Hand-over after the visit to the importer: battery walking toy robot

The customer imports toys for supermarket and discount chains, which reopen every price each year. He wants a toy robot that walks forward by itself with light and sound, carries a removable toy gun, and lets a child pose its arms and head. It is a cheap product: pennies decide, but returns come out of his margin too.

- Volume: 60,000 a year.
- Buyers: children from four years, indoors, on tables and smooth floors.
- Look: an armoured space trooper in several colours that cannot scratch off, at least 250 mm tall.
- Carton: the chain's standard one, 320 x 220 x 130 mm inside, with the robot packed standing and the gun in its hand.
- Mass: 500 g at most with cells.
- Supply: three AA cells of any make (up to 14.5 mm across and 50.5 mm long), 4.5 V. It may take 1.8 W while walking with light and sound.
- Pace: a metre of smooth table in 50 seconds or less.
- Facing up a 6 degree slope with its arms down, it must not fall over backward.
- Arms stay at any height where they are put, the right one with the gun. The head turns at least 40 degrees each way.
- Children will hold the legs while it runs; that must do no harm. A foot must stand 30 N fore or aft, and the gun 10 N fore or aft at its muzzle.
- EN 71-1 and EN 62115 apply. The cells must be out of reach without a tool, and nothing small may come loose when they are changed.

We have the usual toy maker's set-up: a tool room, moulding, blow moulding, pad printing, sewing and hand assembly. Outside firms supply die castings, pressings, springs, turned and headed parts, circuit boards, small motors and packaging.

# The design

**What it has to do**

The pace asks for 20 mm/s. I size the drive for the full 500 g, which is 4.9 N. If rolling and friction on a smooth floor take a fifth of that, the legs must push with about 1 N. The hard loads come from the child: 30 N at a foot is thirty times what walking needs. So the legs are sized for hands, and the motor for walking.

**Shuffling instead of stepping**

A robot that lifts its feet must first bring its weight over one of them. With 45 mm wide feet side by side, the inner edge of each lies 7 mm from the middle, so the body would have to lean over at every step. That takes a second motion or overlapping soles. I let both feet stay on the floor. The legs swing in opposite phase, and wheels in the soles roll forward only, so the foot that swings back pushes the body on.

Two motors, one for each leg, would need something to keep them in step. One motor and one crankshaft with two opposite cranks do that by themselves.

The cells could lie in the legs, which would lower the weight. But three cells don't divide over two legs, and the wires would flex at the hips on every stroke. They lie across the back, in a bay 52.8 x 44 mm. The price is a high centre of mass, about 140 mm up by my estimate.

**Gearbox and clutch**

A 130-size motor is the cheap standard. Its can and shaft are 34 mm long, and the gearbox is only 19 mm wide inside, between the legs. So the motor stands upright, shaft down, and a crown gear turns the drive through the corner. Three spur stages follow, all in module 0.5: 24/8 x 32/10 x 33/10 x 38/10 = 120 to 1. At 6,500 rpm the crank makes 54 turns a minute.

Each crank pin has a 2.5 mm throw and works 20.2 mm from the hip, so a leg swings 7.1 degrees each way. With 100 mm from hip to ankle, a foot travels 24.7 mm, or 49 mm of walking per turn at best. Each stroke can lose one ratchet tooth (3.5 mm at the tyre) and 1.3 mm of axle float, which leaves 40 mm per turn, or 36 mm/s.

Pushing with 1 N at the foot takes 1 x 100 / 20.2 x 2.5 = 12 mN m at the crank. The motor gives 0.7 x 120 x 0.6 = 50 mN m for good. When a child holds the legs, something must give before the motor stalls. The last gear is therefore loose on the crankshaft, and a spring presses its face notches on to the dogs of a hub. At 6.6 N the clutch holds 45 mN m, and it slips at 52. I expect a stall at about 75 on spent cells, so it still slips then.

Gears that mesh are acetal and nylon in turn. The crown gear and the two after it run on 2 mm steel shafts pressed into one half of the box. The spur stages have a contact ratio of only about 1.1 with all play taken up, so the centre distances in the mould matter.

**Legs that stand a child's hand**

The drive doesn't rely on the styled shells. Inside each leg an acetal lever runs from crank to ankle, on a 4 mm steel rod through the gearbox. A parallel link 18 mm ahead of it keeps the sole level.

The worst case is 30 N at the foot with the crank at the end of its stroke, where the clutch can't slip. The crank pin then takes 30 x 100 / 20.2 = 148 N.

- Lever, 27 mm below the hip, 9 x 4 mm without its ribs: 30 x 73 / 54 = 41 MPa. Acetal yields at about 60.
- Nylon crank pin, 4.5 mm: 148 x 2.3 / 8.9 = 38 MPa. Moist nylon yields at about 45.
- Crankshaft, 4 mm, where its flat begins: 148 x 11.7 / 5.4 = 320 MPa. That is near the yield of drawn low-carbon wire, and it is the weak link. The shaft needs a stronger steel before release.

Ribs in the pelvis stop the lever's top 0.8 mm beyond its normal stroke. The shaft springs only about 0.1 mm under 148 N, so it can bend for good before they take over.

**Feet, and not falling backward**

Each 18 mm wheel has a rubber tyre and 16 ratchet teeth, and its axle floats in slots. When the foot is pushed back, the axle runs forward in the slots and the teeth meet a fixed catch. When the foot goes forward, they part.

The locked rear wheels are also the edge over which the toy tips. I estimate the centre of mass at only 13 mm ahead of them in the worst leg position, so they alone would hold to atan(13 / 140) = 5.3 degrees. That misses the brief. A skid under each heel, about 0.3 mm clear of the floor, moves the edge 13.8 mm further back: atan(26.8 / 140) = 10.8 degrees, less the 1 to 2 degrees that the toy has already rocked. The gap has to stay under 0.5 mm on first samples.

**Joints that stay put**

The raised right arm with its gun needs about 25 mN m. Bare plastic friction would change with every batch, and clicks would not hold at any height. Each shoulder and the neck turn on a 14 mm hollow stub with a silicone O-ring, which ribs of the torso squeeze by 17 per cent. I expect about 90 mN m. A rib stops the head at 45 degrees, which protects the four wires through the neck.

The gun's peg ends in two barbed prongs that snap in behind the socket in the fist. They stand edgewise to a push on the muzzle. At 10 N they see about 30 MPa, and ABS yields at about 40.

**Shells, colours and tools**

At 60,000 a year every plastic piece of our own is injection moulded. The shells are ABS with 1.5 mm walls. Those of head, torso, pelvis, arms and legs part into front and back, so that their screws go in from behind. Each colour is a piece of its own, moulded in that colour, so there is no paint to scratch. Shoulder pads, forearm inserts, feet, wheels, cranks and links fit either side, which saves moulds. Visor and chest lens are clear polystyrene. Pins and shafts are cut or headed from steel wire, and the battery contacts are stamped from spring strip.

Bought parts are the cells, motor, speaker, slide switch, two LEDs, plugs and sockets, O-rings, a cable sleeve, clips and fasteners. One size of tapping screw, 2.2 x 8, does all 31 places.

**Wiring, assembly and service**

The slide switch feeds the sound board and the motor. Battery bay, motor and head come wired to three plugs of different widths, so all three go in only when each is in its own socket. No wire enters a limb. The motor has its own resettable fuse.

The gearbox is built first, lying on its right half. Cranks, levers and links with their feet, and hip rods follow, then the leg shells and the pelvis. Last, the torso closes round the gearbox, the head and the arms. The battery cover has two hooks and one M2 screw in a metal insert, and a washer keeps the screw in the cover.

**Check against the brief**

- Look: met, 280 mm tall against at least 250, and each colour moulded through.
- Carton: met, with 320 x 220 x 130 mm inside. The robot is 280 mm tall, 185 mm wide, and about 106 mm deep with the feet at full stride and the gun in hand.
- Mass: estimated at 410 g with cells; to be weighed.
- Cells: the largest fit, 43.5 mm of cells in 44 mm, and 50.5 mm of length in 52.2 mm between the contacts' roots; the contacts' grip on the longest and shortest is to be tested.
- Power: to be measured. By my estimate motor 0.12 A, speaker 0.2 A at its peak and lamps 0.016 A make 1.5 W. With the clutch slipping it is 2.0 W. The 1.8 W is set for walking; whether it also binds while a child holds the legs is still to be asked of the importer.
- Pace: 36 mm/s worked out; to be tested, as real floors will cost some of it.
- Slope: at least 8 degrees by my estimate with the arms down; to be tested. Raised arms are not covered.
- Arms: to be tested, as the O-rings' friction is an estimate.
- Head: met, 45 degrees each way where 40 are asked.
- Removable gun: not met yet. The barbs' backs are square and need a slope, so that a child can pull the gun out.
- Legs held while running: the clutch slips; its wear is to be tested.
- 30 N at a foot: open until the crankshaft is of stronger steel; then to be tested, crankshaft first.
- 10 N at the muzzle: to be tested, with little in hand. If the prongs give, the peg's solid root must be longer.
- EN 71-1 and EN 62115: to be tested. The cells are behind a screw that stays in its cover.
- Cost: not costed. Parts, moulds and hand assembly have to be priced before release.

design.py (build123d, millimetres) builds the pieces and their assembly, and ends with product, the parts list, where each made piece names the folder of its shop programs. Its other words: bodies: what moves as one, the first standing still; joins: how the copies of a body hold; joints: a tree, each at 0 in the pose drawn; stops: copies that meet at the end of a range; loops: pins that close a linkage; couples: gears, screws, belts and cables; rolls: how it runs on the floor; cables: drawn only; order: each copy with the way it comes from, and how far; show: about six seconds of the product at work; along: threaded on before the wire is fixed; yearly: how many are made in a year; spec: the ratings, loads, sizes and flows of such a product; drives: what moves each axis; tools: tool points with their payload. Part 1 of 3:

FILE: design.py
"""Battery walking toy robot. x is to its right hand, y the way it walks, z up."""

import math
from bisect import bisect
from functools import cache
from itertools import accumulate

from build123d import *


# ---------------------------------------------------------------- skeleton
WAIST_Z = 150  # origin of torso, pelvis and gearbox
NECK_Z = 230.6
SHOULDER_X, SHOULDER_Z = 47.6, 206
ARM_HANG = 5  # the arms hang this far forward
LEG_X, LEG_Y, HIP_Z = 29.5, -4, 120
LEG_LENGTH = 100  # hip to ankle
HIP_Y, LINK_GAP = -11, 18  # the lever's pivots, and the parallel link's ahead of them: the body's weight, at y = -4, presses on both through the whole step
CRANK_RISE, CRANK_THROW = 19, 2.5  # crankshaft above the hip, and radius of its pins
NECK_TURN = 45

# ---------------------------------------------------------------- mouldings and screws
WALL, RIB = 1.5, 1.0
DRAFT, RIB_DRAFT, POST_DRAFT, SHUT_DRAFT = 1.2, 0.6, 0.8, 3
GAP = 0.1  # between mouldings that lie side by side
LEAD_IN = 0.3  # chamfer of bores and shaft ends
BACK, FRONT = -1, 1
SCREW_D, SCREW_L, SCREW_HEAD = 2.2, 8, 4.2  # ST2.2 pan-head tapping screw
PILOT_D, CLEAR_D, WELL_D = 1.85, 2.4, 4.6
BOSS_D, TUBE_D, SPIGOT_D, SPIGOT_L = 4.4, 7, 3.8, 1
SCREW_SEAT = SPIGOT_L + WALL  # the head bears this far behind the seam
STUB_D, STUB_BORE, STUB_PLAY, STUB_END_PLAY = 14, 10.6, 0.3, 0.2  # neck and shoulder stubs
RING_CORD, RING_GROOVE, RING_LIP, RING_SEAT_D, RING_SEAT_W = 1.5, 2, 1, 16.5, 22  # an O-ring 14 x 1.5 in a groove at its end brakes each stub; ribs of the torso close on it and squeeze it by 17 per cent

# Outer bodies as rows: z, middle x, half width, reach to the back, reach to the front, fullness (2 is an ellipse).

# ---------------------------------------------------------------- head, from the neck
HEAD = ((0.05, 0, 12, 15, 15, 2.3), (4, 0, 14.5, 18, 18.5, 2.3), (9, 0, 18, 21.5, 22.5, 2.3), (15, 0, 21, 24, 25, 2.4), (23, 0, 22.5, 25.5, 27, 2.5),
        (31, 0, 22, 24.5, 26.5, 2.5), (38, 0, 19, 21.3, 23.5, 2.4), (44, 0, 13, 15, 16.5, 2.2), (47.7, 0, 6, 7, 7.5, 2.1), (48.7, 0, 2, 2.4, 2.4, 2))
HEAD_SCREWS = ((0, 44), (-12.8, 9.1), (12.8, 9.1))
EAR_Z = 21.3
EAR = ((19, 0), (19, 10.5), (22.6, 10.3), (24.3, 8.6), (25.2, 0))  # x, radius
EAR_ROOM = ((17, 0), (17, 8.4), (22.6, 8), (23.5, 0))
EAR_NOTCHES, EAR_NOTCH_PITCH = 7, 2.2
GRILLE_Z, GRILLE_W, GRILLE_H = 25, 31, 14.4
SLOTS, SLOT_PITCH, SLOT_H, SLOT_OPEN = 4, 3.7, 1.2, 19
CREST = ((6.6, 32.8), (7.3, 38.5), (9, 43), (10.5, 45), (10.5, 52))
NAPE = ((-11.5, 4.4), (0, 5.4), (11.5, 4.4))
JAW = ((15.4, 17.3), (16.6, 14.8), (17.2, 12))
NECK_FLANGE_D, NECK_STOP_R, NECK_STOP_W = 23, 8.9, 2.5
SPEAKER_Y, SPEAKER_Z = -17, 24
VISOR = ((3, 22.5), (12, 22), (15.5, 25.5), (15.5, 30.5))
VISOR_PEGS, PEG_D = ((-7, 18.5), (7, 18.5)), 2
VISOR_LAMP = (0, 21.5, 27)  # foot of the lamp's tube is 3 mm behind this
MASK = ((5.5, 4), (10.5, 12), (10.5, 17.5), (2.5, 20.3))
LAMP_D, LAMP_SEAT, LAMP_LEG, LAMP_PITCH = 3, 4.5, 4, 2.54  # 3 mm LED

# ---------------------------------------------------------------- torso, from the waist
TORSO = ((1.5, 0, 31, 23.5, 21.5, 2.6), (11, 0, 31.5, 24.5, 22, 2.7), (15, 0, 32.5, 27, 22.5, 2.9), (22, 0, 36, 30, 23.5, 3.2), (31, 0, 40.5, 32, 25, 3.4), (42, 0, 44.5, 32.5, 26.5, 3.4),
         (56, 0, 45.5, 32, 27, 3.4), (66, 0, 45, 30.5, 25.5, 3.4), (72, 0, 43, 27.5, 22.5, 3.3), (76.5, 0, 38, 21, 19, 3), (79.3, 0, 29, 16.5, 16, 2.6), (NECK_Z - WAIST_Z, 0, 17, 14, 14, 2.2))
TORSO_SCREWS = ((-32, 74.7), (32, 74.7), (-25, 12.4), (25, 12.4))
COLLAR_D = 31  # ring round each shoulder
BELT_TOP, BELT_RIBS, BELT_PITCH, BELT_BEAD = 9.8, 11, 5.3, 1.2
SIDE_PLATE = ((30, 51.3), (38.4, 51.3), (38.4, 58.7), (30, 59.6))
SIDE_RIDGE = ((30.8, 54), (35.6, 54), (35.6, 57), (30.8, 57.5))
SIDE_FRAME = ((29.2, 45), (38, 45), (41.3, 48), (41.3, 60), (39.3, 62), (29.2, 62))
STRAP = ((31.3, 63), (35.6, 63), (34, 71.3), (30, 71.3))
YOKE = ((16, 70), (15, 74.5), (11, 77.4))
YOKE_LINE = ((28.3, 64), (28.3, 71), (24.5, 74.2), (16.5, 74.6))
FLANK_LINES = (((38.5, 43), (36, 33), (30, 24.5), (23, 21.5)), ((34.5, 43), (32, 34.5), (28, 30)))
BREAST = ((2, 68), (30, 69), (38, 60), (35, 47), (22, 42), (11, 47), (12, 60), (2, 65.5))
BELLY_RIBS = ((17, 15), (24.5, 17.5), (32, 20))  # z, half width
CELL_D, CELL_L, CELL_PITCH, CELL_Y = 14.3, 50.3, 14.6, -19.2  # IEC R6 (AA)
BAY_W, BAY_H, BAY_Z, BAY_FLOOR = 52.8, 44, 50, -11.9  # takes three IEC R6 cells of 14.5 x 50.5
TRENCH_W, TRENCH_FLOOR = 2.4, -6.9  # along both ends of the bay, for the length of the contacts' fingers
CONTACT_T, CONTACT_W, CONTACT_TAB, CONTACT_FOOT = 0.3, 4, 6.5, 8
CONTACT_BAR, CONTACT_BEND, CONTACT_LEAN, CONTACT_LEAD, CONTACT_TIP, CONTACT_TAIL = 1.4, 1.2, 5.3, 28, 1.8, 5
CONTACT_ROOT, CONTACT_EYE, CONTACT_EYE_Z, CONTACT_PRELOAD = 1.8, 1.2, -3.7, 7  # each finger stands 1.25 further in when free, and so presses a cell of 49.2 with 2 to 3 N
TONGUE_W, TONGUE_L, TONGUE_PLAY = 1.5, 3.5, 0.7  # each finger's lead-in runs on as a tongue, whose end lies beyond the longest cell's when the finger is free
CONTACT_BARB = ((0, -1.65), (0.3, -1.65), (0, -2.8))  # out from a tab's edge, z; it catches behind the floor
LATCH_X, LATCH_W, LATCH_Y, LATCH_H, YOKE_LIP = 8, 9, -24.2, 1.4, -27.4  # the cover's two hooks, behind the yoke's blunt lip
LOCK_Z, LOCK_SEAT, LOCK_W = 23.2, -28.6, 7  # the cover's screw tab
KEEPER_D, KEEPER_T = 4, 0.5  # the washer that keeps the cover's screw captive
INSERT_D, INSERT_L, INSERT_BOSS_D = 3, 4, 6.4  # M2 heat-set insert, set from outside on to a floor
SWITCH_X, SWITCH_Y, SWITCH_Z = 16.8, -18.2, 17  # the switch's front face
WINDOW_W, WINDOW_H = 7, 5.6
SLIDER_W, SLIDER_H, SLIDER_L = 4.2, 4.8, 8
SLIDER_FLANGE, SLIDER_FLANGE_T = 7.2, 1.3  # traps the slider behind its window
LENS_Z, LENS_D, LENS_FLANGE_D, LENS_Y = 56, 15, 17.6, 22.5
BOARD_W, BOARD_H, BOARD_T = 22, 38, 1.6
BOARD_X, BOARD_Y, BOARD_Z = 25.5, 11, 49
BOARD_HOLES = ((-7.7, -15.7), (7.7, 15.7))
PAD_PITCH, LEAD_D, LEAD_BEND = 3.6, 0.9, 3  # solder pads and 28 AWG wire
SLEEVE_D, SLEEVE_WALL, SLEEVE_L, SLEEVE_Z = 4.2, 0.4, 14, 226.5  # round the four wires in the neck
LAMP_PAD = (-8, 2.9)  # the chest lamp's plus; its other pad lies above
SOCKETS = {"Supply": (2, 4.5, -15, 0), "Motor": (3, -7.7, -6.3, 90), "Head": (4, -7, 15, 0)}
PLUG_PITCH, SOCKET_END, SOCKET_SIDES, SOCKET_H, SOCKET_WALL, PLUG_H = 2, 1.95, (-2.8, 1.7), 6, 0.55, 8  # JST PH, top entry
CLIP_X, CLIP_Z, CLIP_Y = 17.8, 56, -2.5  # forks behind the bay that hold the leads and their spare away from seam and screws
STEADY_Z = 42  # ribs that steady the gearbox

# ---------------------------------------------------------------- battery cover, from the waist
COVER_PLANE = -24  # its pack and lobes rise from this plane
PACK = ((29, 0, 3, 10, 10, 2.2), (34, 0, 5.5, 15, 15, 2.2), (39, 0, 10, 18, 18, 2.1), (44, 0, 17.5, 18.8, 18.8, 2.1), (49, 0, 23.3, 19, 19, 2.2), (58, 0, 23.6, 19.3, 19.3, 2.2), (65, 0, 22.5, 16, 16, 2.3), (70.3, 0, 20, 8.5, 8.5, 2.6))
LOBE = ((47.3, 17.5, 3, 9, 9, 2.2), (50, 17.3, 7.3, 14.5, 14.5, 2.4), (55, 17.2, 10.4, 18, 18, 2.6), (61, 17.2, 11.1, 18.6, 18.6, 2.7), (66.5, 17.3, 9.6, 16, 16, 2.6), (70, 17.6, 6, 11, 11, 2.3), (71.2, 17.8, 3, 7, 7, 2.2))
SHIELD = ((2.6, 36.3), (5.8, 40), (8, 50), (8, 59.5), (4, 57.5))
SHIELD_LINES = (((-6.3, 55), (0, 53), (6.3, 55)), ((-6, 50.5), (0, 48.8), (6, 50.5)))
LOBE_RIB = ((10, 59), (14.5, 64.3), (19, 68.5))
LOBE_DROP = ((21.3, 64.5), (24, 60), (22.7, 54.5), (19.5, 51.5), (17, 55), (17.3, 60.5))
COVER_RIBS = (((24.6, 41), (17, 37.5), (10.5, 30)), ((24.6, 35.5), (21, 33.5), (17.5, 29.8)))

# ---------------------------------------------------------------- pelvis, from the waist
PELVIS = ((-42, 0, 24, 12, 11, 2.4), (-38, 0, 29, 18.5, 16.5, 2.4), (-31, 0, 34, 23.5, 20.5, 2.5), (-20, 0, 36.7, 26.5, 22.5, 2.5), (-10, 0, 35.7, 26.5, 22.5, 2.4), (-4, 0, 34.3, 25.3, 22, 2.4), (-1.5, 0, 32, 23.5, 20.5, 2.4))
WAIST = ((-6.5, 0, 28, 20.5, 18.5, 2.5), (-2, 0, 28, 20.5, 18.5, 2.5), (1.3, 0, 28, 20.5, 18.5, 2.5))
PELVIS_SCREWS = ((-30.3, -7), (30.3, -7), (0, -38))
CROTCH, LEG_SLOPE = (8, -39.9), 36  # each leg opening rises from here at this angle
HEM_W = 2.8
SCROLL = ((2.4, -21.5), (8.5, -20), (13, -13), (9.5, -6.5), (4.3, -6.8), (4.6, -11), (7.5, -13), (4.5, -16.5))
SCROLL_RIB = ((7, -8.5), (10.2, -11), (9.8, -15.5), (6.5, -18.3))
HIP_PLATE = ((27, -12.5), (26, -18.5), (19.5, -24), (13, -27), (14.5, -21.5), (21, -14))
TAIL_PLATE = ((2.4, -33), (3.4, -24))
BUCKLE = ((4, -31), (9, -18), (9, -7))

# ---------------------------------------------------------------- right arm, from the shoulder
SHOULDER_TILT, SHOULDER_AT = 27, (19.4, 0, 0)  # the armour's rows run out and up along this line
SHOULDER = ((-12.6, -5.5, 11, 9, 9, 2.2), (-9, -3.3, 19, 15.5, 15.5, 2.3), (-3, -1, 23.7, 19.3, 19.3, 2.4), (3, 1, 25, 19, 19, 2.4), (9, 2.2, 24.4, 17.8, 17.8, 2.4), (14, 2.6, 22.4, 15.3, 15.3, 2.4), (17, 2.6, 19, 12, 12, 2.3))
PAD = ((-4, 1, 25.6, 19.3, 19.3, 2.4), (3, 1.5, 25.1, 18.7, 18.7, 2.4), (8, 2.3, 24, 17.3, 17.3, 2.4), (12.5, 3.3, 21, 14.6, 14.6, 2.3), (16, 5.5, 15, 10.5, 10.5, 2.2), (18.3, 7, 6.5, 4.8, 4.8, 2), (18.7, 7, 2, 1.5, 1.5, 2))
PAD_RIM = ((20.3, 30), (19.5, 23), (14, 18.9), (12, 16.6), (12, 14.2), (15.3, 12.7), (16.6, 10), (16.7, 4), (17.6, -2), (19.6, -6.5), (23, -10.7), (25, -14.3), (28, -16.5), (35, -17.3), (50, -14.5))
PAD_PLAY, LIP_W = 0.3, 2.2
PAD_STUDS = ((-12.3, 5.2, 20), (17.5, 4, 19))  # place along the armour, radius, top
PAD_POST, INSERT_POST, POST_D, POST_PIN = (12.5, -2), (28.5, -56), 3.6, 2.4
ARM_RING_D, ARM_RING_L, ARM_FLANGE_D, COLLAR_WALL = 27, 12.5, 18.5, 2
UPPER_ARM = ((-38, 24.6, 9, 9, 9, 2.3), (-28, 24, 10.7, 10.8, 10.8, 2.3), (-22, 23.7, 12.7, 12.5, 12.5, 2.3), (-14, 23, 14.5, 14, 14, 2.3), (-6, 21, 13, 13, 13, 2.3))
FOREARM = ((-79, 26.2, 8.6, 8.6, 8.6, 2.3), (-71, 26.3, 10, 10, 10, 2.4), (-65, 26.6, 11.5, 11.7, 11.7, 2.4), (-58, 27.6, 13.4, 13.5, 13.5, 2.5), (-48, 28, 14.2, 14.5, 14.5, 2.6), (-37, 27.6, 13.7, 14, 14, 2.6),
           (-32.5, 27.6, 12.8, 13.2, 13.2, 2.6), (-30.5, 27.4, 10.5, 11, 11, 2.5))
CUFF = ((-75.5, 26.2, 10.7, 10.7, 10.7, 2.3), (-74, 26.2, 11.5, 11.5, 11.5, 2.3), (-69.7, 26.2, 11.5, 11.5, 11.5, 2.3), (-68.2, 26.2, 10.9, 10.9, 10.9, 2.3))
FIST = ((-102.5, 24.5, 3.5, 12, 5, 2.2), (-99, 24.7, 9, 14.5, 10, 2.2), (-94, 25.8, 14.5, 15, 16, 2.3), (-88, 26.3, 17, 15, 20.5, 2.4), (-81, 26.2, 14.7, 13.5, 19, 2.4), (-76.5, 26.2, 11.5, 10.5, 12.5, 2.3), (-74.8, 26.2, 9.3, 9, 9.5, 2.3))
ARM_SCREWS = ((12.6, 9.6), (35.6, -39.5), (19.3, -42), (24.8, -94.5))
ELBOW = ((-48, 30, 3.5, 13.3, 6, 2.4), (-40, 29.5, 8, 15.2, 7, 2.7), (-32, 29, 7.5, 14.6, 7, 2.7), (-28, 29, 4.8, 13.3, 6, 2.5), (-26.3, 29, 2.5, 11.5, 5, 2.3))
INSERT_RIM = ((5, -45.5), (16, -47.7), (21.5, -50.8), (24.2, -56), (24.4, -66.6), (5, -67.2))
INSERT_RIBS = (-50.5, -55, -59.5)
FOREARM_RIBS, FOREARM_RIB_X = (-49, -52.4, -55.8), (28.2, 35.6)
FOREARM_FRAME, WRIST_LINES = (26.4, 37.4, -58, -46.4), (30.3, 33.7)
FOREARM_OVAL = (-55, 8, 9.5)  # z, half length along y, half height
UPPER_RIBS, UPPER_RIB_X = (-17.5, -20.5, -23.5), (13.5, 19)
CUFF_STUDS = (20.5, 31.5)
HAND_PLATE = ((25, -78), (35, -78), (40.5, -88), (35, -94.5), (28.5, -91), (22, -86.5), (24.8, -83))
FINGER_LINES = (((9.5, -81.4), (15, -83.5), (19, -87)), ((8, -88), (14.5, -91), (18.5, -94)))
KNUCKLE_LINES = (-82, -91.5)
GRIP_AT, GRIP_D, GRIP_L = (25.4, 20.8, -86.5), 7, 17  # the gun's peg in the right fist
GRIP_ROOT, GRIP_SLIT, GRIP_BARB, GRIP_BARB_W = 5, 2.4, 0.4, 3.4  # solid for its first 5 mm

# ---------------------------------------------------------------- gun, from its peg: x the way its top looks, z up
GUN_HALF = 4.5
GUN = ((0, 14.5), (3, 16.5), (12.5, 15), (14.5, 9), (14.5, -10), (11, -13), (11, -33), (5.5, -34), (5.5, -48), (3.5, -51), (1, -56), (-9, -56), (-10, -50), (-8.3, -47), (-8.3, -18), (0, -9))
BARREL = (-4.3, -74.5, 7)  # x, muzzle, diameter
SCOPE = (19.3, -14.5, 4.5, 7.4)  # x, from, to, diameter
FOREGRIP = (-39, -23.5, 7.4)  # z, end, diameter
GUN_PINS = ((7, 11), (5, -12), (-2, -46))
GUN_PANELS = (((3, -7), (11.5, -7), (11.5, 7), (3, 7)), ((-5, -20), (7.5, -20), (7.5, -23), (-5, -23)), ((-5, -26), (7.5, -26), (7.5, -29), (-5, -29)), ((-5, -34.5), (2.3, -34.5), (2.3, -41), (-5, -41)))

# ---------------------------------------------------------------- right leg, from the hip
THIGH = ((-37, 0, 12.3, 7.6, 19, 2.4), (-29, 0.3, 14, 9.5, 20, 2.4), (-23, 0.2, 15.7, 12, 20.3, 2.3), (-13, -0.2, 17, 14.3, 20.5, 2.3), (-4, 0, 16, 13.5, 19.3, 2.3), (3, 1, 12.3, 10.6, 16, 2.3), (7, 1.7, 7, 6.5, 9, 2.2), (8.6, 1.9, 2.5, 2.4, 3.2, 2))
KNEE = ((-43, -0.3, 14.8, 6.3, 17.6, 2.6), (-41, -0.3, 16.3, 7.6, 19.9, 2.8), (-33, -0.3, 16.3, 8, 19.9, 2.8), (-31, -0.3, 14.7, 7, 17.6, 2.6))
SHIN = ((-86, -1, 18.3, 16.2, 17, 2.8), (-82, -1, 19.7, 17.5, 19.5, 2.7), (-73, -1, 21, 19, 22, 2.5), (-64, -1, 20.7, 19.3, 22, 2.5), (-54, -1, 18.3, 16.5, 21, 2.4), (-44, -0.8, 14.5, 12, 19.5, 2.4), (-36, -0.2, 13, 9, 17.2, 2.4), (-30, 0, 11.6, 6.8, 15.3, 2.4))
LEG_SCREWS = ((2.3, 4), (-0.5, -77))
KNEE_ROLL = (-31.3, -8.6, 2, 7)  # z, y, radius, half length
KNEE_CAP = ((-47, 0, 3, 19.5, 19.5, 2.2), (-42, 0, 8, 22.5, 22.5, 2.4), (-33, 0, 9.5, 23, 23, 2.4), (-27, 0, 7, 21.5, 21.5, 2.3), (-24.5, 0, 3, 19, 19, 2.2))
CALF_PANEL = ((-9.7, -60), (8.3, -60), (8, -84.7), (-9, -84.7))
CALF_TAB = ((-4.4, -78.4), (3.4, -78.4), (3.4, -82.3), (-4.4, -82.3))
CALF_LINES = (((15.3, -53), (13.2, -55.8), (10, -58)), ((-17, -52.5), (-15, -55.3), (-12, -57.8)), ((10.8, -61.5), (11, -72), (10.5, -83)), ((-12.3, -61.5), (-12.5, -72), (-12, -83)))
CALF_TONGUE = ((-6.3, -37), (6, -37), (5.8, -44), (0, -48), (-6, -44))
THIGH_LINES = (((0, -4), (0, -15), (0, -25)), ((4.5, -5), (7.5, -12), (8, -17), (4.5, -21)), ((-4.5, -5), (-7.5, -12), (-8, -17), (-4.5, -21)))
SHIN_PLATE = ((-7, -51), (7, -51), (10, -64), (7, -82), (-8, -82), (-11, -64))
OVAL = (-71, 12.5, 13.5)  # z, half length along y, half height
OVAL_RIBS, OVAL_RIB_PITCH = 5, 3.7
# The lever, from its hip rod, all of it: it steps forward to pass the knee, and its top leans forward to the crankshaft.
LEVER = ((-3.3, 0.5), (-2.6, -3), (2.5, -27), (2.5, -48), (-2.8, -99.5), (2.6, -100.8), (11.5, -66), (11.5, 18), (1.3, 18))
LEVER_X, LEVER_T, LEVER_TOP_W, LEVER_PEGS, LEVER_PEG_D = 21, 4, 10.6, (-16, -58), 5.6  # inner face from the robot's middle
SPINE_T, SPINE_OUT, SPINE_IN = 3, ((12, 0), (6, 2.8), (-0.5, 2.8), (-6, 6), (-62, 6), (-72, 0)), ((12, 0), (6, 5), (-10, 5), (-24, 0))  # ribs against a side pull: z, height
LINK_W, LINK_T, ANKLE_EYE_D = 4.4, 3, 6
STOP_GAP, GUIDE_GAP = 0.8, 0.45  # ribs of the pelvis stop the lever's top, fore, aft and outward, when a leg is forced
HIP_NOTCH, SHIN_NOTCH = ((-11.2, -4.3), (15.2, -6.4)), (-10.2, 14.2)  # where lever and link leave the leg, behind and in front

# ---------------------------------------------------------------- foot, from the floor
FOOT_Y = 5  # its widest place
FOOT = ((1, 0, 22.4, 38, 43, 3.4), (8, 0, 22.1, 37.7, 42.6, 3.4), (14, 0, 21.7, 37.3, 40.5, 3.3), (21, 0, 20.8, 36.7, 34, 3.1), (26, 0, 19.4, 33.7, 26, 3), (31.5, 0, 17, 28.7, 15, 2.8))
TOE_ROOM = ((2.5, 0, 20, 35, 40, 3.4), (7, 0, 20.2, 35, 40.15, 3.4), (13, 0, 20.45, 35, 40.35, 3.4))
SOLE_TOP, TOE_TOP, TOE_FROM = 2.5, 11, 21
WELT_TOP, HEEL_TOP = 6.3, 22
FOOT_SLOPE = 5  # its top falls toward the toe, under the swinging shin
HEEL_WAVE = ((17.5, 8), (14.5, 17), (9.5, 18.5), (4, 14.5), (0, 12.8))
HEEL_TAB = ((-8, -31), (8, -31), (7, -23.3), (-7, -23.3))
HEEL_FACET = ((9.3, -30.2), (15.5, -26), (12.5, -21.3), (8.6, -23.6))
INSTEP = ((-15, 25.5), (15, 25.5), (14, 32.5), (-14, 32.5))
ANKLE_DISC = (-6, 24.5, 5.3)  # y, z, radius
FOOT_SCREWS, FOOT_SEAM = ((-15.3, 1), (15.3, 1)), 12
CHEEK_X, CHEEK_T = 10.5, 1.4  # walls that carry axles and ankle pins
WHEEL_Y, WHEEL_D, WHEEL_FLOAT, TYRE_T, TYRE_W = (-20, 20), 18, 1.2, 2, 14
SKID, SKID_W = ((-32.7, 1), (-32.6, 0.3), (-31.5, 0.3), (-28.5, 1)), 12  # (y, z) of the skid under the heel, which runs just clear of the floor and catches the toy as it rocks back on its rear wheels
RATCHET_TEETH, RATCHET_TIP, RATCHET_ROOT, RATCHET_W = 16, 8, 6.8, 4
PIN_D, PIN_L, PIN_PLAY = 3, 25, 0.2  # one pin serves as axle and as ankle pin
PIN_KNURL, PIN_COLLAR, TYRE_STRETCH = (2.5, 9), (4.4, 9.5, 10.3), 0.3  # it is pressed in up to its collar

# ---------------------------------------------------------------- gearbox, from the waist; places are (y, z)
BOX_HALF = 11
BOX = ((-16, -34.3), (13.7, -34.3), (13.7, 60), (8, 65), (-4, 65), (-9.7, 60), (-9.7, 24), (-16, 12))
BOX_SCREWS = ((7.3, -20.5), (-5.5, 23.3), (2, 61.2))
POD_D, POD_END = 7.4, 15.5  # webbed bosses carry the hip rods out toward the legs
MODULE, SHIFT, BACKLASH, CENTRE_PLAY = 0.5, 0.25, 0.08, 0.05  # the spur stages keep a contact ratio of 1.1 with all their play taken up
PINION_SHIFT, CROWN_PLAY = 0.15, 0.1
PINION_TEETH, CROWN_TEETH, SMALL_TEETH, SECOND_TEETH, THIRD_TEETH, OUTPUT_TEETH = 8, 24, 10, 32, 33, 38
STAGE_ANGLES = (54, 124, 62)  # from the crankshaft to the third gear, on to the second, on to the crown
SHAFT_D, SHAFT_L, ROD_D, RUN, GRIP = 2, 19.6, 4, 0.15, 0.06  # end play, and press interference on the diameter
GEAR_RUN, PIVOT_RUN, SEAT_FIT = 0.08, 0.1, {BACK: -0.03, FRONT: 0.06}  # on the diameter: gears and crankshaft; hips and ankles; the gear shafts' seats, tight on the right and loose on the left
GEAR_HUB_D, GEAR_END, SEAT_L = 4, -7.6, 3
CROWN_RIM, CROWN_BACK = (5.8, 6.9), -4
SECOND_WHEEL, THIRD_WHEEL, OUTPUT_WHEEL = (-7, -4.5), (-3.6, -1), (1, 3.8)  # along x
PINION_L = 5.1  # it is pressed on until it is flush with the shaft's end
CLUTCH_D, CLUTCH_TEETH, CLUTCH_H, CLUTCH_END = 11, 6, 0.8, 8.3
CLUTCH_SHAFT_D, CLUTCH_RING, CLUTCH_FRICTION = 4.6, (3.3, 5.05), 0.2  # the crankshaft's middle, whose shoulder stops the hub; the radii between which the 45 degree dogs bear
SPRING_D, SPRING_WIRE, SPRING_COILS, SPRING_FREE, SPRING_FROM, SHEAR_MODULUS = 6, 0.6, 6, 13, -7.3, 81500
CRANKSHAFT_L, CRANK_FLAT, CRANK_PIN_D, CRANK_HUB_D = 37.4, 0.45, 4.5, 7.4  # a flat at each end, on opposite sides, sets the cranks 180 degrees apart
EYE_D, ROD_HEAD_D, ROD_HEAD_H, ROD_TIP = 7, 6.4, 1.2, 2.2
RETAINER_GROOVE, RETAINER_D, RETAINER_T = 3.2, 7, 0.6  # DIN 6799 3.2
MOTOR_D, MOTOR_FLATS, MOTOR_BODY, MOTOR_CAP, MOTOR_TABS, MOTOR_TAB_PITCH = 20.1, 15.1, 25, 5, 3, 13.2  # 130-size can motor
MOTOR_RPM, MOTOR_TORQUE, EFFICIENCY = 6500, 0.0007, 0.6  # speed while walking at 4.5 V; lasting torque in N m; of the whole train
MOTOR_SHAFT_L, MOTOR_BOSS, MOTOR_BOSS_H, MOTOR_RISE = 9, 6.1, 1.6, 13  # its face stands MOTOR_RISE above the crown's axis
SPEAKER_D, SPEAKER_H, SPEAKER_RIM, SPEAKER_RIM_H, SPEAKER_TRAY, SPEAKER_FLOOR, SPEAKER_CUP = 28, 5, 2, 0.6, 2.6, 22, 13.5
SPEAKER_PAD = (-8.9, -3.9)
SWITCH_L, SWITCH_W, SWITCH_H, SWITCH_TRAVEL, SWITCH_PIN_PITCH, SWITCH_PIN_L = 8.5, 3.7, 3.5, 2, 2.5, 3.2
KNOB_W, KNOB_H, KNOB_L = 2, 1.5, 5

# ---------------------------------------------------------------- worked out
sin, cos, tan = (lambda a, f=f: f(math.radians(a)) for f in (math.sin, math.cos, math.tan))
SHOULDER_UP, NECK_UP, ANKLE_Z = SHOULDER_Z - WAIST_Z, NECK_Z - WAIST_Z, HIP_Z - LEG_LENGTH
CELL_Z = [BAY_Z + k * CELL_PITCH for k in (-1, 0, 1)]
CONTACT_X = BAY_W / 2 - CONTACT_T  # inner face of the contacts' roots
ROD_AT = [(HIP_Y + ahead, HIP_Z - WAIST_Z) for ahead in (0, LINK_GAP)]
CRANK_AT = (LEG_Y, HIP_Z + CRANK_RISE - WAIST_Z)
CENTRES = [MODULE * (SMALL_TEETH + teeth) / 2 + CENTRE_PLAY for teeth in (OUTPUT_TEETH, THIRD_TEETH, SECOND_TEETH)]
THIRD_AT, SECOND_AT, CROWN_AT = list(accumulate(zip(CENTRES, STAGE_ANGLES), lambda p, step: (p[0] + step[0] * cos(step[1]), p[1] + step[0] * sin(step[1])), initial=CRANK_AT))[1:]
MOTOR_Y, MOTOR_Z = CROWN_AT[0], CROWN_AT[1] + MOTOR_RISE
CROWN_PITCH = -MODULE * (PINION_TEETH / 2 + PINION_SHIFT) - CROWN_PLAY
CROWN_ROOT = CROWN_PITCH - 1.25 * MODULE
RATIO = CROWN_TEETH / PINION_TEETH * SECOND_TEETH * THIRD_TEETH * OUTPUT_TEETH / SMALL_TEETH**3
LEG_AHEAD = LEG_Y - HIP_Y  # the leg's seam, and the crankshaft, lie this far ahead of the hip rod
CRANK_REACH, CRANK_LEAN = math.hypot(LEG_AHEAD, CRANK_RISE), math.degrees(math.atan2(LEG_AHEAD, CRANK_RISE))
SWING = math.degrees(math.asin(CRANK_THROW / CRANK_REACH))
LEVER_TOP = CRANK_REACH + 1.5  # middle of its round top
SPRING_RATE = SHEAR_MODULUS * SPRING_WIRE**4 / (8 * (SPRING_D - SPRING_WIRE) ** 3 * SPRING_COILS)
CLUTCH_ARM = sum(CLUTCH_RING) / 2 * (1 + CLUTCH_FRICTION) / (1 - CLUTCH_FRICTION) + CLUTCH_FRICTION * (SPRING_D - SPRING_WIRE) / 2
CLUTCH_HOLDS, CLUTCH_SLIPS = (SPRING_RATE * (SPRING_FREE - OUTPUT_WHEEL[0] + SPRING_FROM + lift) * CLUTCH_ARM / 1000 for lift in (0, CLUTCH_H))  # N m
SHOULDER_REACH, NECK_REACH = COLLAR_WALL + 0.02 + STUB_END_PLAY, WALL + 0.15 + STUB_END_PLAY  # from a stub's root to its flange
SHOULDER_RING_X, NECK_RING_UP = (root - reach - WALL - RING_GROOVE / 2 for root, reach in ((SHOULDER_X, SHOULDER_REACH), (NECK_UP, NECK_REACH)))
BOX_BACK, BOX_FRONT = min(y for y, _ in BOX), max(y for y, _ in BOX)
ARMOUR = Plane(SHOULDER_AT, x_dir=(sin(SHOULDER_TILT), 0, -cos(SHOULDER_TILT)), z_dir=(cos(SHOULDER_TILT), 0, sin(SHOULDER_TILT)))
LEVER_MID, LEVER_FACE = LEVER_X + LEVER_T / 2, LEVER_X + LEVER_T
ROD_END = LEVER_FACE + RUN  # the rods' heads and retainers bear here


# ================================================================ sculpted bodies
def smooth(rows, count=160):
    """Close rows on curves that pass through the given ones and never overshoot them."""
    steps = [math.dist(a[:5], b[:5]) for a, b in zip(rows, rows[1:])]
    rates = [[(v - u) / h for u, v in zip(a, b)] for a, b, h in zip(rows, rows[1:], steps)]
    slopes = [rates[0], *([2 * p * q / (p + q) if p * q > 0 else 0 for p, q in zip(a, b)] for a, b in zip(rates, rates[1:])), rates[-1]]
    run, out = [0, *accumulate(steps)], []
    for i in range(count + 1):
        k = min(bisect(run, s := run[-1] * i / count), len(steps)) - 1
        t, h = (s - run[k]) / steps[k], steps[k]
        out.append([(1 + 2 * t) * (1 - t) ** 2 * a + t * (1 - t) ** 2 * h * p + t * t * (3 - 2 * t) * b + t * t * (t - 1) * h * q for a, b, p, q in zip(rows[k], rows[k + 1], slopes[k], slopes[k + 1])])
    return out


def spaced(points, count, sizes):
    """count + 1 points at even steps along a line of close ones; their first `sizes` numbers measure the way."""
    run, out = [0, *accumulate(math.dist(a[:sizes], b[:sizes]) for a, b in zip(points, points[1:]))], []
    for i in range(count + 1):
        k = min(bisect(run, s := run[-1] * i / count), len(points) - 1) - 1
        out.append([u + (v - u) * (s - run[k]) / (run[k + 1] - run[k]) for u, v in zip(points[k], points[k + 1])])
    return out


def inset(rows, wall):
    """The rows of the surface that lies `wall` further in."""
    out, low, high = [], rows[0][0] + wall, rows[-1][0] - wall
    for k, row in enumerate(rows):
        a, b = rows[max(k - 1, 0)], rows[min(k + 1, len(rows) - 1)]
        leans = [math.atan2(b[i] - a[i], b[0] - a[0]) for i in (2, 3, 4)]
        z = row[0] + wall * (2 * math.sin(leans[0]) + math.sin(leans[1]) + math.sin(leans[2])) / 4
        if not out or z > out[-1][0]:
            out.append([z, row[1], *(row[i] - wall * math.cos(lean) for i, lean in zip((2, 3, 4), leans)), row[5]])
    if wall < 0:
        return out
    level = lambda z: next([u + (v - u) * (z - a[0]) / (b[0] - a[0]) for u, v in zip(a, b)] for a, b in zip(out, out[1:]) if b[0] >= z)
    return [level(low), *(row for row in out if low + 0.01 < row[0] < high - 0.01), level(high)]


def arch(row, side, past, lean, tilt):
    """Half of a section: from `past` behind the parting plane round the back or the front."""
    z, x, half, back, front, full = row
    reach, fine = (front if side == FRONT else back) + past, []
    for k in range(201):
        c, s = math.cos(k * math.pi / 200), abs(math.sin(k * math.pi / 200)) ** (2 / full) * (0 < k < 200)
        fine.append((x + (half - min(lean, 0.3 * half / reach) * (reach * s - past)) * math.copysign(abs(c) ** (2 / full), c), reach * s - past))
    points = [Vector(u, side * v, z - tilt * v) for u, v in spaced(fine, 10, 2)]
    ways = [Vector(-lean, way * side, -way * tilt).normalized() * (points[1] - points[0]).length for way in (1, -1)]
    return Edge.make_spline(points, ways, parameters=list(range(11)), scale=False)


@cache
def body(rows, side=0, wall=0.0, past=1.0):
    """A smooth solid through rows: whole, or its drafted BACK or FRONT half, which runs `past` the parting plane. With wall, what lies so far inside it."""
    close = inset(smooth(rows), wall) if wall else smooth(rows)
    count, wires = min(2 * len(rows), 20), []
    for k, row in enumerate(spaced(close, count, 5)):
        if side:
            edge = arch(row, side, past + wall / (2 if wall > 0 else 4), 1.5 * tan(DRAFT), tan(DRAFT) * (2 * k / count - 1))
            wires.append(Wire([edge, Edge.make_line(edge @ 1, edge @ 0)]))
        else:
            wires.append(Wire([arch(row, half, 0, 0, 0) for half in (BACK, FRONT)]))
    return Solid.make_loft(wires)


def chain(bodies, side, wall=0.0):
    """The halves of bodies that overlap, each a little further past the parting plane."""
    return [body(rows, side, wall, 1 + 0.11 * k) for k, rows in enumerate(bodies)]


def united(solids):
    solids = list(solids)
    return solids[0].fuse(*solids[1:]) if len(solids) > 1 else solids[0]


# ================================================================ outlines, as lists of points and as faces
def box(u, v, width, height):
    return [(u + i * width / 2, v + j * height / 2) for i, j in ((-1, -1), (1, -1), (1, 1), (-1, 1))]


def span(u0, u1, v0, v1):
    return [(u0, v0), (u1, v0), (u1, v1), (u0, v1)]


def flipped(points):
    return [(-u, v) for u, v in points]


def whole(points):
    """A symmetric outline from its right half."""
    return [*points, *flipped([p for p in points[::-1] if p[0]])]


def pair(points):
    return [points, flipped(points)]


def centred(count, pitch):
    return [(k - (count - 1) / 2) * pitch for k in range(count)]


def anticlockwise(points):
    return list(points if sum(a[0] * b[1] - b[0] * a[1] for a, b in zip(points, [*points[1:], points[0]])) > 0 else points[::-1])


def grown(points, by):
    """The outline with every side moved outward."""
    points, out = [Vector(p) for p in anticlockwise(points)], []
    for a, b, c in zip([points[-1], *points], points, [*points[1:], points[0]]):
        m, n = (Vector(d.Y, -d.X).normalized() for d in (b - a, c - b))
        out.append(tuple(b + (m + n) * (by / (1 + m.dot(n))))[:2])
    return out


def panel(points, radius=0.0):
    face = Face(Wire.make_polygon(anticlockwise(points)))
    return face.fillet_2d(radius, face.vertices()) if radius else face


def blob(points):
    return Face(Wire([Edge.make_spline([Vector(p) for p in anticlockwise(points)], periodic=True)]))


def stroke(points, width=0.8):
    """A band along a curve through the points."""
    line = Edge.make_spline([Vector(p) for p in points])
    left, right = (Edge.make_spline([line @ (k / 8) + (line % (k / 8)).cross(Vector(0, 0, way * width / 2)) for k in range(9)]) for way in (-1, 1))
    return Face(Wire([left, Edge.make_line(left @ 1, right @ 1), right, Edge.make_line(right @ 0, left @ 0)]))


def oval(u, v, a, b=None):
    return Face(Wire([Edge.make_ellipse(a, b) if b else Edge.make_circle(a)])).translate((u, v, 0))


# ================================================================ features; (u, v) is (y, z) along x, (x, z) along y, (x, y) along z
def spot(u, v, w, along="y"):
    return Vector({"x": (w, u, v), "y": (u, w, v), "z": (u, v, w)}[along])


def drawn(face, start, end, along="y"):
    """The face drawn straight along an axis."""
    plane = {"x": Plane.YZ.offset(start), "y": Plane.XZ.offset(-start), "z": Plane.XY.offset(start)}[along]
    return Solid.extrude(plane * face, spot(0, 0, end - start, along))


def prism(points, start, end, draft=RIB_DRAFT, radius=0.0, along="y"):
    """The outline, true at start, narrowing toward end by the draft; a negative draft widens it."""
    way = spot(0, 0, end - start, along)
    solid = drawn(panel(points, radius and max(radius, way.length * tan(draft) + 0.2)), start, end, along)
    sides = [face for face in solid.faces() if abs(face.normal_at().dot(way.normalized())) < 0.5]
    return solid.draft(sides, Plane(spot(0, 0, start, along), z_dir=way), draft) if draft else solid


def pin(at, d, start, end, draft=0.0, along="y"):
    """A round pin, of diameter d at start, narrowing toward end by the draft."""
    plane, length = Plane(spot(*at, start, along), x_dir=spot(1, 1.3, 0, along), z_dir=spot(0, 0, end - start, along)), abs(end - start)
    return Solid.make_cone(d / 2, d / 2 - length * tan(draft), length, plane) if draft else Solid.make_cylinder(d / 2, length, plane)


def turned(profile, along="z", at=(0, 0), seam=1):
    """A profile of (place along the axis, radius) revolved; its seam lies on the side of `seam`."""
    axis = Axis(spot(*at, 0, along), spot(0, 0, 1, along))
    out = Vector(0, 0, seam) if along == "y" else Vector(0, seam, 0)
    return Solid.revolve(Face(Wire.make_polygon([axis.position + axis.direction * w + out * r for w, r in profile])), 360, axis)


def bore(at, d, land, ends, draft=POST_DRAFT):
    """A hole of diameter d over its land, which opens with draft toward the ends."""
    flare = lambda end, edge: (end, d / 2 + abs(end - edge) * tan(draft))
    return turned([(ends[0], 0), flare(ends[0], land[0]), (land[0], d / 2), (land[1], d / 2), flare(ends[1], land[1]), (ends[1], 0)], "z", at)


def hole(at, d, mouth, end, through=False, along="z", land=math.inf):
    """A hole with a lead-in at its mouth; one that goes through has another at its end. It is straight over its last `land` mm."""
    r, way = d / 2, math.copysign(1, end - mouth)
    drafted = max(abs(end - mouth) - LEAD_IN - land, 0)
    wide, lead, past = r + drafted * tan(RIB_DRAFT), way * LEAD_IN, way * LEAD_IN / 10
    near = [(mouth - past, 0), (mouth - past, wide + 1.1 * LEAD_IN), (mouth + lead, wide), *[(end - way * land, r)] * (drafted > 0)]
    far = [(end - lead, r), (end + past, r + 1.1 * LEAD_IN), (end + past, 0)] if through else [(end, r), (end, 0)]
    return turned([*near, *far], along, at)


def raised(rows, side, height, faces, start=-0.3):
    """Ornaments that stand proud of a half body."""
    return body(rows, side, -height) & Compound([drawn(face, side * start, side * 60) for face in faces])


def sunk(rows, side, depth, faces, start=2):
    """Lines and panels to be cut into a half body."""
    return Compound([drawn(face, side * start, side * 60) for face in faces]) - body(rows, side, depth)


def other_half(side):
    return Solid.make_box(400, 60, 400, Plane((-200, -60 * (side == FRONT), -200)))


def posts(places, side, seam=0, along="y"):
    """What stands in a shell for its screws: wells behind, cored bosses in front."""
    if side == BACK:
        return [pin(at, TUBE_D - 0.1, seam + 4, seam - 40, -POST_DRAFT, along) for at in places]
    return [pin(at, BOSS_D - 0.2, seam - 4, seam + 40, -POST_DRAFT, along) for at in places]


def tie(at, du, dv):
    """The web that joins a boss of a front half to the wall beside it."""
    return prism(box(at[0] + 2 * du, at[1] + 2 * dv, 3.4, 3.4), -2, 30, -RIB_DRAFT)


def seats(places, side, seam=0, along="y"):
    """Behind: the well for a screw's head, its hole, and the socket for the spigot. In front: the spigot."""
    if side == FRONT:
        return [pin(at, SPIGOT_D, seam, seam - SPIGOT_L, 2, along) for at in places]
    profile = [(1, 0), (1, SPIGOT_D / 2 + GAP), (-SPIGOT_L, (SPIGOT_D + GAP / 2) / 2), (-SPIGOT_L, CLEAR_D / 2), (-SCREW_SEAT, CLEAR_D / 2), (-SCREW_SEAT, WELL_D / 2), (-40, WELL_D / 2 + 37.5 * tan(POST_DRAFT + 0.1)), (-40, 0)]
    return [turned([(seam + w, r) for w, r in profile], along, at, -1) for at in places]


def screwed(places, side, depths=(), seam=0, along="y"):
    """Finishes the screw posts of the shell being built; depths are those of the pilot holes."""
    add(seats(places, side, seam, along), mode=Mode.ADD if side == FRONT else Mode.SUBTRACT)
    if side == FRONT:
        add([pin(at, PILOT_D, seam - 2, seam + depth, RIB_DRAFT, along) for at, depth in zip(places, depths)], mode=Mode.SUBTRACT)


def stub(reach, flange_d, along, at=(0, 0), seam=1):
    """A pivot stub that reaches through a wall: a flange with a lead-in keeps it there, and beyond that a low, chamfered lip closes the groove for its O-ring."""
    face, r, rim = -reach, STUB_D / 2, flange_d / 2
    slope, back, lip = (rim - r) * tan(2), face - WALL, face - WALL - RING_GROOVE
    return turned([(1, 0), (1, r), (face, r), (face - slope, rim - LEAD_IN), (face - slope - LEAD_IN, rim), (back + slope, rim), (back, r),
                   (lip, r), (lip - 0.05, r + RING_LIP), (lip - 0.6, r + RING_LIP), (lip - 1.2, r + 0.4), (lip - 1.3, STUB_BORE / 2 - 1), (lip - 1.3, 0)], along, at, seam)


# ================================================================ head
def ears(profile, side):
    return [turned([(way * x, r) for x, r in profile], "x", (0, EAR_Z), -side) for way in (-1, 1)]


def head_shell(side, standing):
    """Either half of the head: helmet, crest, ear caps and neck stub, hollowed round what stands in it."""
    with BuildPart() as shell:
        add(body(HEAD, side))
        add(body(HEAD, side, -0.6) & prism(whole(CREST), -side * 0.3, side * 30, POST_DRAFT))
        add(ears(EAR, side))
        add(stub(NECK_REACH, NECK_FLANGE_D, "z", seam=-side))
        room = body(HEAD, side, WALL).fuse(*ears(EAR_ROOM, side), turned([(-9, 0), (-9, STUB_BORE / 2), (4, STUB_BORE / 2), (4, 0)], seam=-side))
        add(room.cut(*posts(HEAD_SCREWS, side), *standing), mode=Mode.SUBTRACT)
        add(other_half(side), mode=Mode.SUBTRACT)
        screwed(HEAD_SCREWS, side, (12, 13, 13))
    return shell.part


def grille_slots():
    return [prism(box(0, GRILLE_Z + z, SLOT_OPEN, SLOT_H - 0.2), SPEAKER_Y - 1, -30, -RIB_DRAFT) for z in centred(SLOTS, SLOT_PITCH)]


def visor_window():
    return prism(whole([(0, 24.5), *VISOR]), 12, 32, -RIB_DRAFT)


def make_head_back():
    seat = turned([(-30, SPEAKER_D / 2 - SPEAKER_RIM + 0.2), (SPEAKER_Y, SPEAKER_D / 2 - SPEAKER_RIM + 0.5), (SPEAKER_Y, SPEAKER_D / 2 + GAP), (SPEAKER_Y + 1.6, SPEAKER_D / 2 + GAP),
                   (SPEAKER_Y + 1.6, SPEAKER_D / 2 + GAP + RIB), (-30, SPEAKER_D / 2 + GAP + RIB + 0.35)], "y", (0, SPEAKER_Z), -1)
    slots = [GRILLE_Z + z for z in centred(SLOTS, SLOT_PITCH)]
    with BuildPart() as head:
        add(head_shell(BACK, [seat]))
        frame = drawn(panel(box(0, GRILLE_Z, GRILLE_W, GRILLE_H), 1.5), -5, -40).cut(*[drawn(panel(box(0, z, GRILLE_W - 2.6, SLOT_H + 0.3)), 0, -50) for z in slots])
        add((frame & body(HEAD, BACK, -0.9)) - body(HEAD, BACK, 0.4))
        add(grille_slots(), mode=Mode.SUBTRACT)
        add(sunk(HEAD, BACK, 0.35, [stroke(line) for line in (NAPE, *pair(JAW))]), mode=Mode.SUBTRACT)
        knurl = Compound([drawn(panel(box(way * 23.8, EAR_Z + z, 2, 0.8)), -2, -14) for way in (-1, 1) for z in centred(EAR_NOTCHES, EAR_NOTCH_PITCH)])
        add(knurl.cut(*ears([(18, 0), (18, 9.9), (22.3, 9.9), (25.3, 6.9), (25.3, 0)], BACK)), mode=Mode.SUBTRACT)
        # The gap in the flange ends on the torso's rib at either end of the neck's turn.
        edge = lambda r: (r * sin(NECK_TURN) + NECK_STOP_W / 2 * cos(NECK_TURN), -r * cos(NECK_TURN) + NECK_STOP_W / 2 * sin(NECK_TURN))
        add(prism([edge(5), edge(20), *flipped([edge(20), edge(5)])], -WALL, -9, 0, along="z") - pin((0, 0), 2 * NECK_STOP_R, 0, -10, 0, "z"), mode=Mode.SUBTRACT)
    return head.part


def make_head_front():
    with BuildPart() as head:
        add(head_shell(FRONT, [pin(at, PEG_D - GAP, 20, 30) for at in VISOR_PEGS]))
        add(raised(HEAD, FRONT, 0.8, [panel(whole(MASK), 1)], 8) - body(HEAD, FRONT, 0.4))
        add(sunk(HEAD, FRONT, -0.2, [panel(box(0, z, 12, 1)) for z in (9, 12, 15)]), mode=Mode.SUBTRACT)
        add(visor_window(), mode=Mode.SUBTRACT)
    return head.part


def lamp_tube(at, mouth, end):
    return pin(at, LAMP_D + 2 * RIB, mouth, end, -RIB_DRAFT)


def make_visor():
    x, y, z = VISOR_LAMP
    with BuildPart() as visor:
        add(prism(whole([(9.7, 15.8), (10.5, 20), (16.7, 23), (16.7, 32)]), 14.6, 32, 0, 1) & body(HEAD, FRONT, WALL + 0.03))
        add(body(HEAD, FRONT, 2 * WALL) - lamp_tube((x, z), y - 3, 30), mode=Mode.SUBTRACT)
        add(pin((x, z), LAMP_D + GAP, y - 4, y - 3 + LAMP_SEAT), mode=Mode.SUBTRACT)
        add([pin(at, PEG_D, 10, 30) for at in VISOR_PEGS], mode=Mode.SUBTRACT)
    return visor.part


# ================================================================ torso
def collars(d, inside, side, start=34):
    """The rings round the shoulders, or the rooms in them."""
    face, r = SHOULDER_X - 0.02 - inside, STUB_D / 2
    return [turned([(way * x, radius) for x, radius in ((start, 0), (start, d / 2), (face - 1.3, d / 2), (face - (d / 2 - 1 - r) * tan(2), d / 2 - 1), (face, r), (face, 0))], "x", (0, SHOULDER_UP), -side) for way in (-1, 1)]


def box_notch(side, low, high):
    """The notch in a deck that holds the gearbox."""
    return prism(span(-BOX_HALF - GAP, BOX_HALF + GAP, low, high), (BOX_BACK if side == BACK else BOX_FRONT) + side * GAP, -side, -RIB_DRAFT)


def ring_ribs(side):
    """They close on the O-rings of the shoulders and the neck."""
    outlines = [*[box(way * SHOULDER_RING_X, SHOULDER_UP, WALL, RING_SEAT_W) for way in (-1, 1)], box(0, NECK_RING_UP, RING_SEAT_W, WALL)]
    return [prism(outline, -side * 2, side * 30, -RIB_DRAFT) for outline in outlines]

def ring_seats(side):
    """The half bores in those ribs, eased at the seam so that they don't nip the rubber."""
    r, reach = RING_SEAT_D / 2, RING_GROOVE / 2
    mouth = whole([(r + 0.9, -side), (r - 0.5, side * 2.5)])
    seat = lambda at, along, v: turned([(at - reach, 0), (at - reach, r), (at + reach, r), (at + reach, 0)], along, (0, v), -side)
    shoulders = [solid for x in (-SHOULDER_RING_X, SHOULDER_RING_X) for solid in (seat(x, "x", SHOULDER_UP), prism([(y, SHOULDER_UP + z) for z, y in mouth], x - reach, x + reach, 0, along="x"))]
    return [*shoulders, seat(NECK_RING_UP, "z", 0), prism(mouth, NECK_RING_UP - reach, NECK_RING_UP + reach, 0, along="z")]


def torso_shell(side, ornaments, standing):
    """Either half of the torso, with its belt, shoulder rings and the holes for neck, arms and gearbox."""
    with BuildPart() as shell:
        add(body(TORSO, side))
        add(raised(TORSO, side, 0.5, [panel(box(x, (BELT_TOP + 2.4) / 2, BELT_PITCH - 1, BELT_TOP - 2.4)) for x in centred(BELT_RIBS, BELT_PITCH)], 4))
        add(raised(TORSO, side, 0.7, [panel(span(-40, 40, BELT_TOP - 0.2, BELT_TOP + BELT_BEAD))]))
        for height, faces in ornaments:
            add(raised(TORSO, side, height, faces, 4 + height))
        add(collars(COLLAR_D, 0, side))
        room = body(TORSO, side, WALL).fuse(*collars(COLLAR_D - 2 * WALL, COLLAR_WALL, side, 33))
        add(room.cut(*posts(TORSO_SCREWS, side), *ring_ribs(side), *standing), mode=Mode.SUBTRACT)
        add([other_half(side), *ring_seats(side)], mode=Mode.SUBTRACT)
        bore = (STUB_D + STUB_PLAY) / 2
        add([turned([(way * 44.5, 0), (way * 44.5, bore), (way * 50, bore), (way * 50, 0)], "x", (0, SHOULDER_UP), -side) for way in (-1, 1)], mode=Mode.SUBTRACT)
        add([turned([(NECK_UP - 3, 0), (NECK_UP - 3, bore), (NECK_UP + 2, bore), (NECK_UP + 2, 0)], seam=-side), box_notch(side, 0, 4.5)], mode=Mode.SUBTRACT)
        screwed(TORSO_SCREWS, side, (12, 12, 12.5, 12.5))
    return shell.part


def bay(more=0.0):
    """The room for the cells, with a trench along each end; with more, what reaches so far into its walls."""
    room = prism(box(0, BAY_Z, BAY_W + 2 * more, BAY_H + 2 * more), TRENCH_FLOOR + more, -45, -RIB_DRAFT)
    return room - prism(box(0, BAY_Z, BAY_W - 2 * (TRENCH_W + more), 2 * BAY_H), BAY_FLOOR + more, 0, -RIB_DRAFT)


def bay_opening(more=0.0):
    """The battery bay with the recess for the cover's screw tab."""
    return [bay(more), prism(box(0, LOCK_Z + 1.5, LOCK_W + 0.4 + 2 * more, LOCK_W + 3.4 + 2 * more), LOCK_SEAT + more, -46, -RIB_DRAFT, 1)]


def switch_window():
    return prism(box(SWITCH_X, SWITCH_Z, WINDOW_W, WINDOW_H), SWITCH_Y, -35, -RIB_DRAFT)


def latch_windows():
    return [prism(span(x - LATCH_W / 2 - 0.2, x + LATCH_W / 2 + 0.2, BAY_Z + BAY_H / 2 - 0.3, BAY_Z + BAY_H / 2 + LATCH_H + 0.3), LATCH_Y, -5, -RIB_DRAFT) for x in (-LATCH_X, LATCH_X)]


def contact_slots():
    """Their play lies behind the strip: a cell's push finds the tab bearing on the slot's inner side and the foot on the bay's end, so that it cannot rock."""
    return [prism(box(way * (CONTACT_X + (CONTACT_T + GAP) / 2), z, CONTACT_T + GAP, CONTACT_TAB - GRIP), TRENCH_FLOOR - 0.01, TRENCH_FLOOR + 2, 0) for way in (-1, 1) for z in CELL_Z]


def tongue_slits():
    """Slits in the bay's ends, into which the contacts' tongues give way; a finger's shoulders stop on the wall beside its slit. They widen toward the floor, where the mould's steel shuts off."""
    end = CELL_Y - CONTACT_TIP - TONGUE_L - TONGUE_PLAY
    inner = BAY_W / 2 + (TRENCH_FLOOR - end) * tan(RIB_DRAFT) - GAP
    return [prism(p, end, TRENCH_FLOOR + 2, -SHUT_DRAFT) for z in CELL_Z for p in pair(box(inner + 1, z, 2, TONGUE_W + TONGUE_PLAY))]


def make_torso_back():
    switch, pocket, lock = (SWITCH_X, SWITCH_Z), SLIDER_FLANGE + 0.4, (0, LOCK_Z)
    standing = [bay(WALL),
                prism(box(0, LOCK_Z + 1, LOCK_W + 2.6, LOCK_W + 4.6), LOCK_SEAT + WALL, -40, -RIB_DRAFT, 1), pin(lock, INSERT_BOSS_D, LOCK_SEAT + INSERT_L + WALL, LOCK_SEAT, -POST_DRAFT),
                prism(box(*switch, SWITCH_L + 2.4, pocket + 2.2), SWITCH_Y + 2.5, -40, -RIB_DRAFT, 0.8),
                prism(span(-NECK_STOP_W / 2, NECK_STOP_W / 2, NECK_RING_UP, NECK_UP + 3), -NECK_STOP_R - 0.2, -30, -RIB_DRAFT),
                *[prism(box(way * (BOX_HALF + 2 * GAP + 1.5), STEADY_Z, 3, 1.2), -5, BAY_FLOOR + 1, -RIB_DRAFT) for way in (-1, 1)],
                *[prism(box(x + prong, CLIP_Z, 1.2, 3), CLIP_Y, BAY_FLOOR + 1, -RIB_DRAFT) for x in (-CLIP_X, CLIP_X) for prong in (-1.2, 1.2)]]
    ornaments = [(0.45, [panel(p, 0.8) for points in (SIDE_FRAME, STRAP) for p in pair(points)]), (1.3, [panel(p, 1.5) for p in pair(SIDE_PLATE)] + [panel(whole(YOKE), 1)]),
                 (1.8, [panel(p, 1) for p in pair(SIDE_RIDGE)])]
    with BuildPart() as torso:
        add(torso_shell(BACK, ornaments, standing))
        add(sunk(TORSO, BACK, 0.35, [stroke(p) for line in (*FLANK_LINES, YOKE_LINE) for p in pair(line)]), mode=Mode.SUBTRACT)
        add([*bay_opening(), prism(box(0, BAY_Z + BAY_H / 2, 2 * YOKE[0][0] + 1, 5), YOKE_LIP, -35, 0)], mode=Mode.SUBTRACT)
        add([prism([(BAY_FLOOR + 0.1, z - 2.3), (BAY_FLOOR - 2.7, z - 0.45), (BAY_FLOOR - 2.7, z + 0.45), (BAY_FLOOR + 0.1, z + 2.3)], -18, 18, 0, along="x") for z in centred_on_bay(2)])
        add([*latch_windows(), *contact_slots(), *tongue_slits()], mode=Mode.SUBTRACT)
        add([hole(lock, INSERT_D, LOCK_SEAT, LOCK_SEAT + INSERT_L, along="y"), pin(lock, 2.3, LOCK_SEAT, LOCK_SEAT + INSERT_L + 2)], mode=Mode.SUBTRACT)
        add(switch_window(), mode=Mode.SUBTRACT)
        add([prism(box(*switch, SWITCH_L + 2 * GAP, pocket), SWITCH_Y, SWITCH_Y + 4, 0), prism(box(*switch, WINDOW_W + GAP, pocket), SWITCH_Y - SLIDER_FLANGE_T - 0.6, SWITCH_Y + 1, 0)], mode=Mode.SUBTRACT)
        add([prism(box(SWITCH_X + i * (WINDOW_W / 2 + 0.6), SWITCH_Z + j * (SWITCH_W / 2 + GAP + 1), 1, 2), SWITCH_Y - 0.5, SWITCH_Y + 2.4, 0) for i in (-1, 1) for j in (-1, 1)])
    return torso.part


def centred_on_bay(count):
    return [BAY_Z + z for z in centred(count, CELL_PITCH)]


def board_posts():
    return [(BOARD_X + u, BOARD_Z + v) for u, v in BOARD_HOLES]


def switch_prop():
    """A channel that stands behind the switch, round its pins, and takes the finger's push; the leads leave by its open top."""
    tip, half, thick = SWITCH_Y + SWITCH_H + GAP, SWITCH_L / 2 + 2 * GAP, 1.2
    channel = prism(box(SWITCH_X, SWITCH_Z, 2 * half, 4 * thick), tip, 24, -RIB_DRAFT)
    return channel - prism(span(SWITCH_X - half + thick, SWITCH_X + half - thick, SWITCH_Z - thick, SWITCH_Z + 5), tip - 1, 25, RIB_DRAFT)
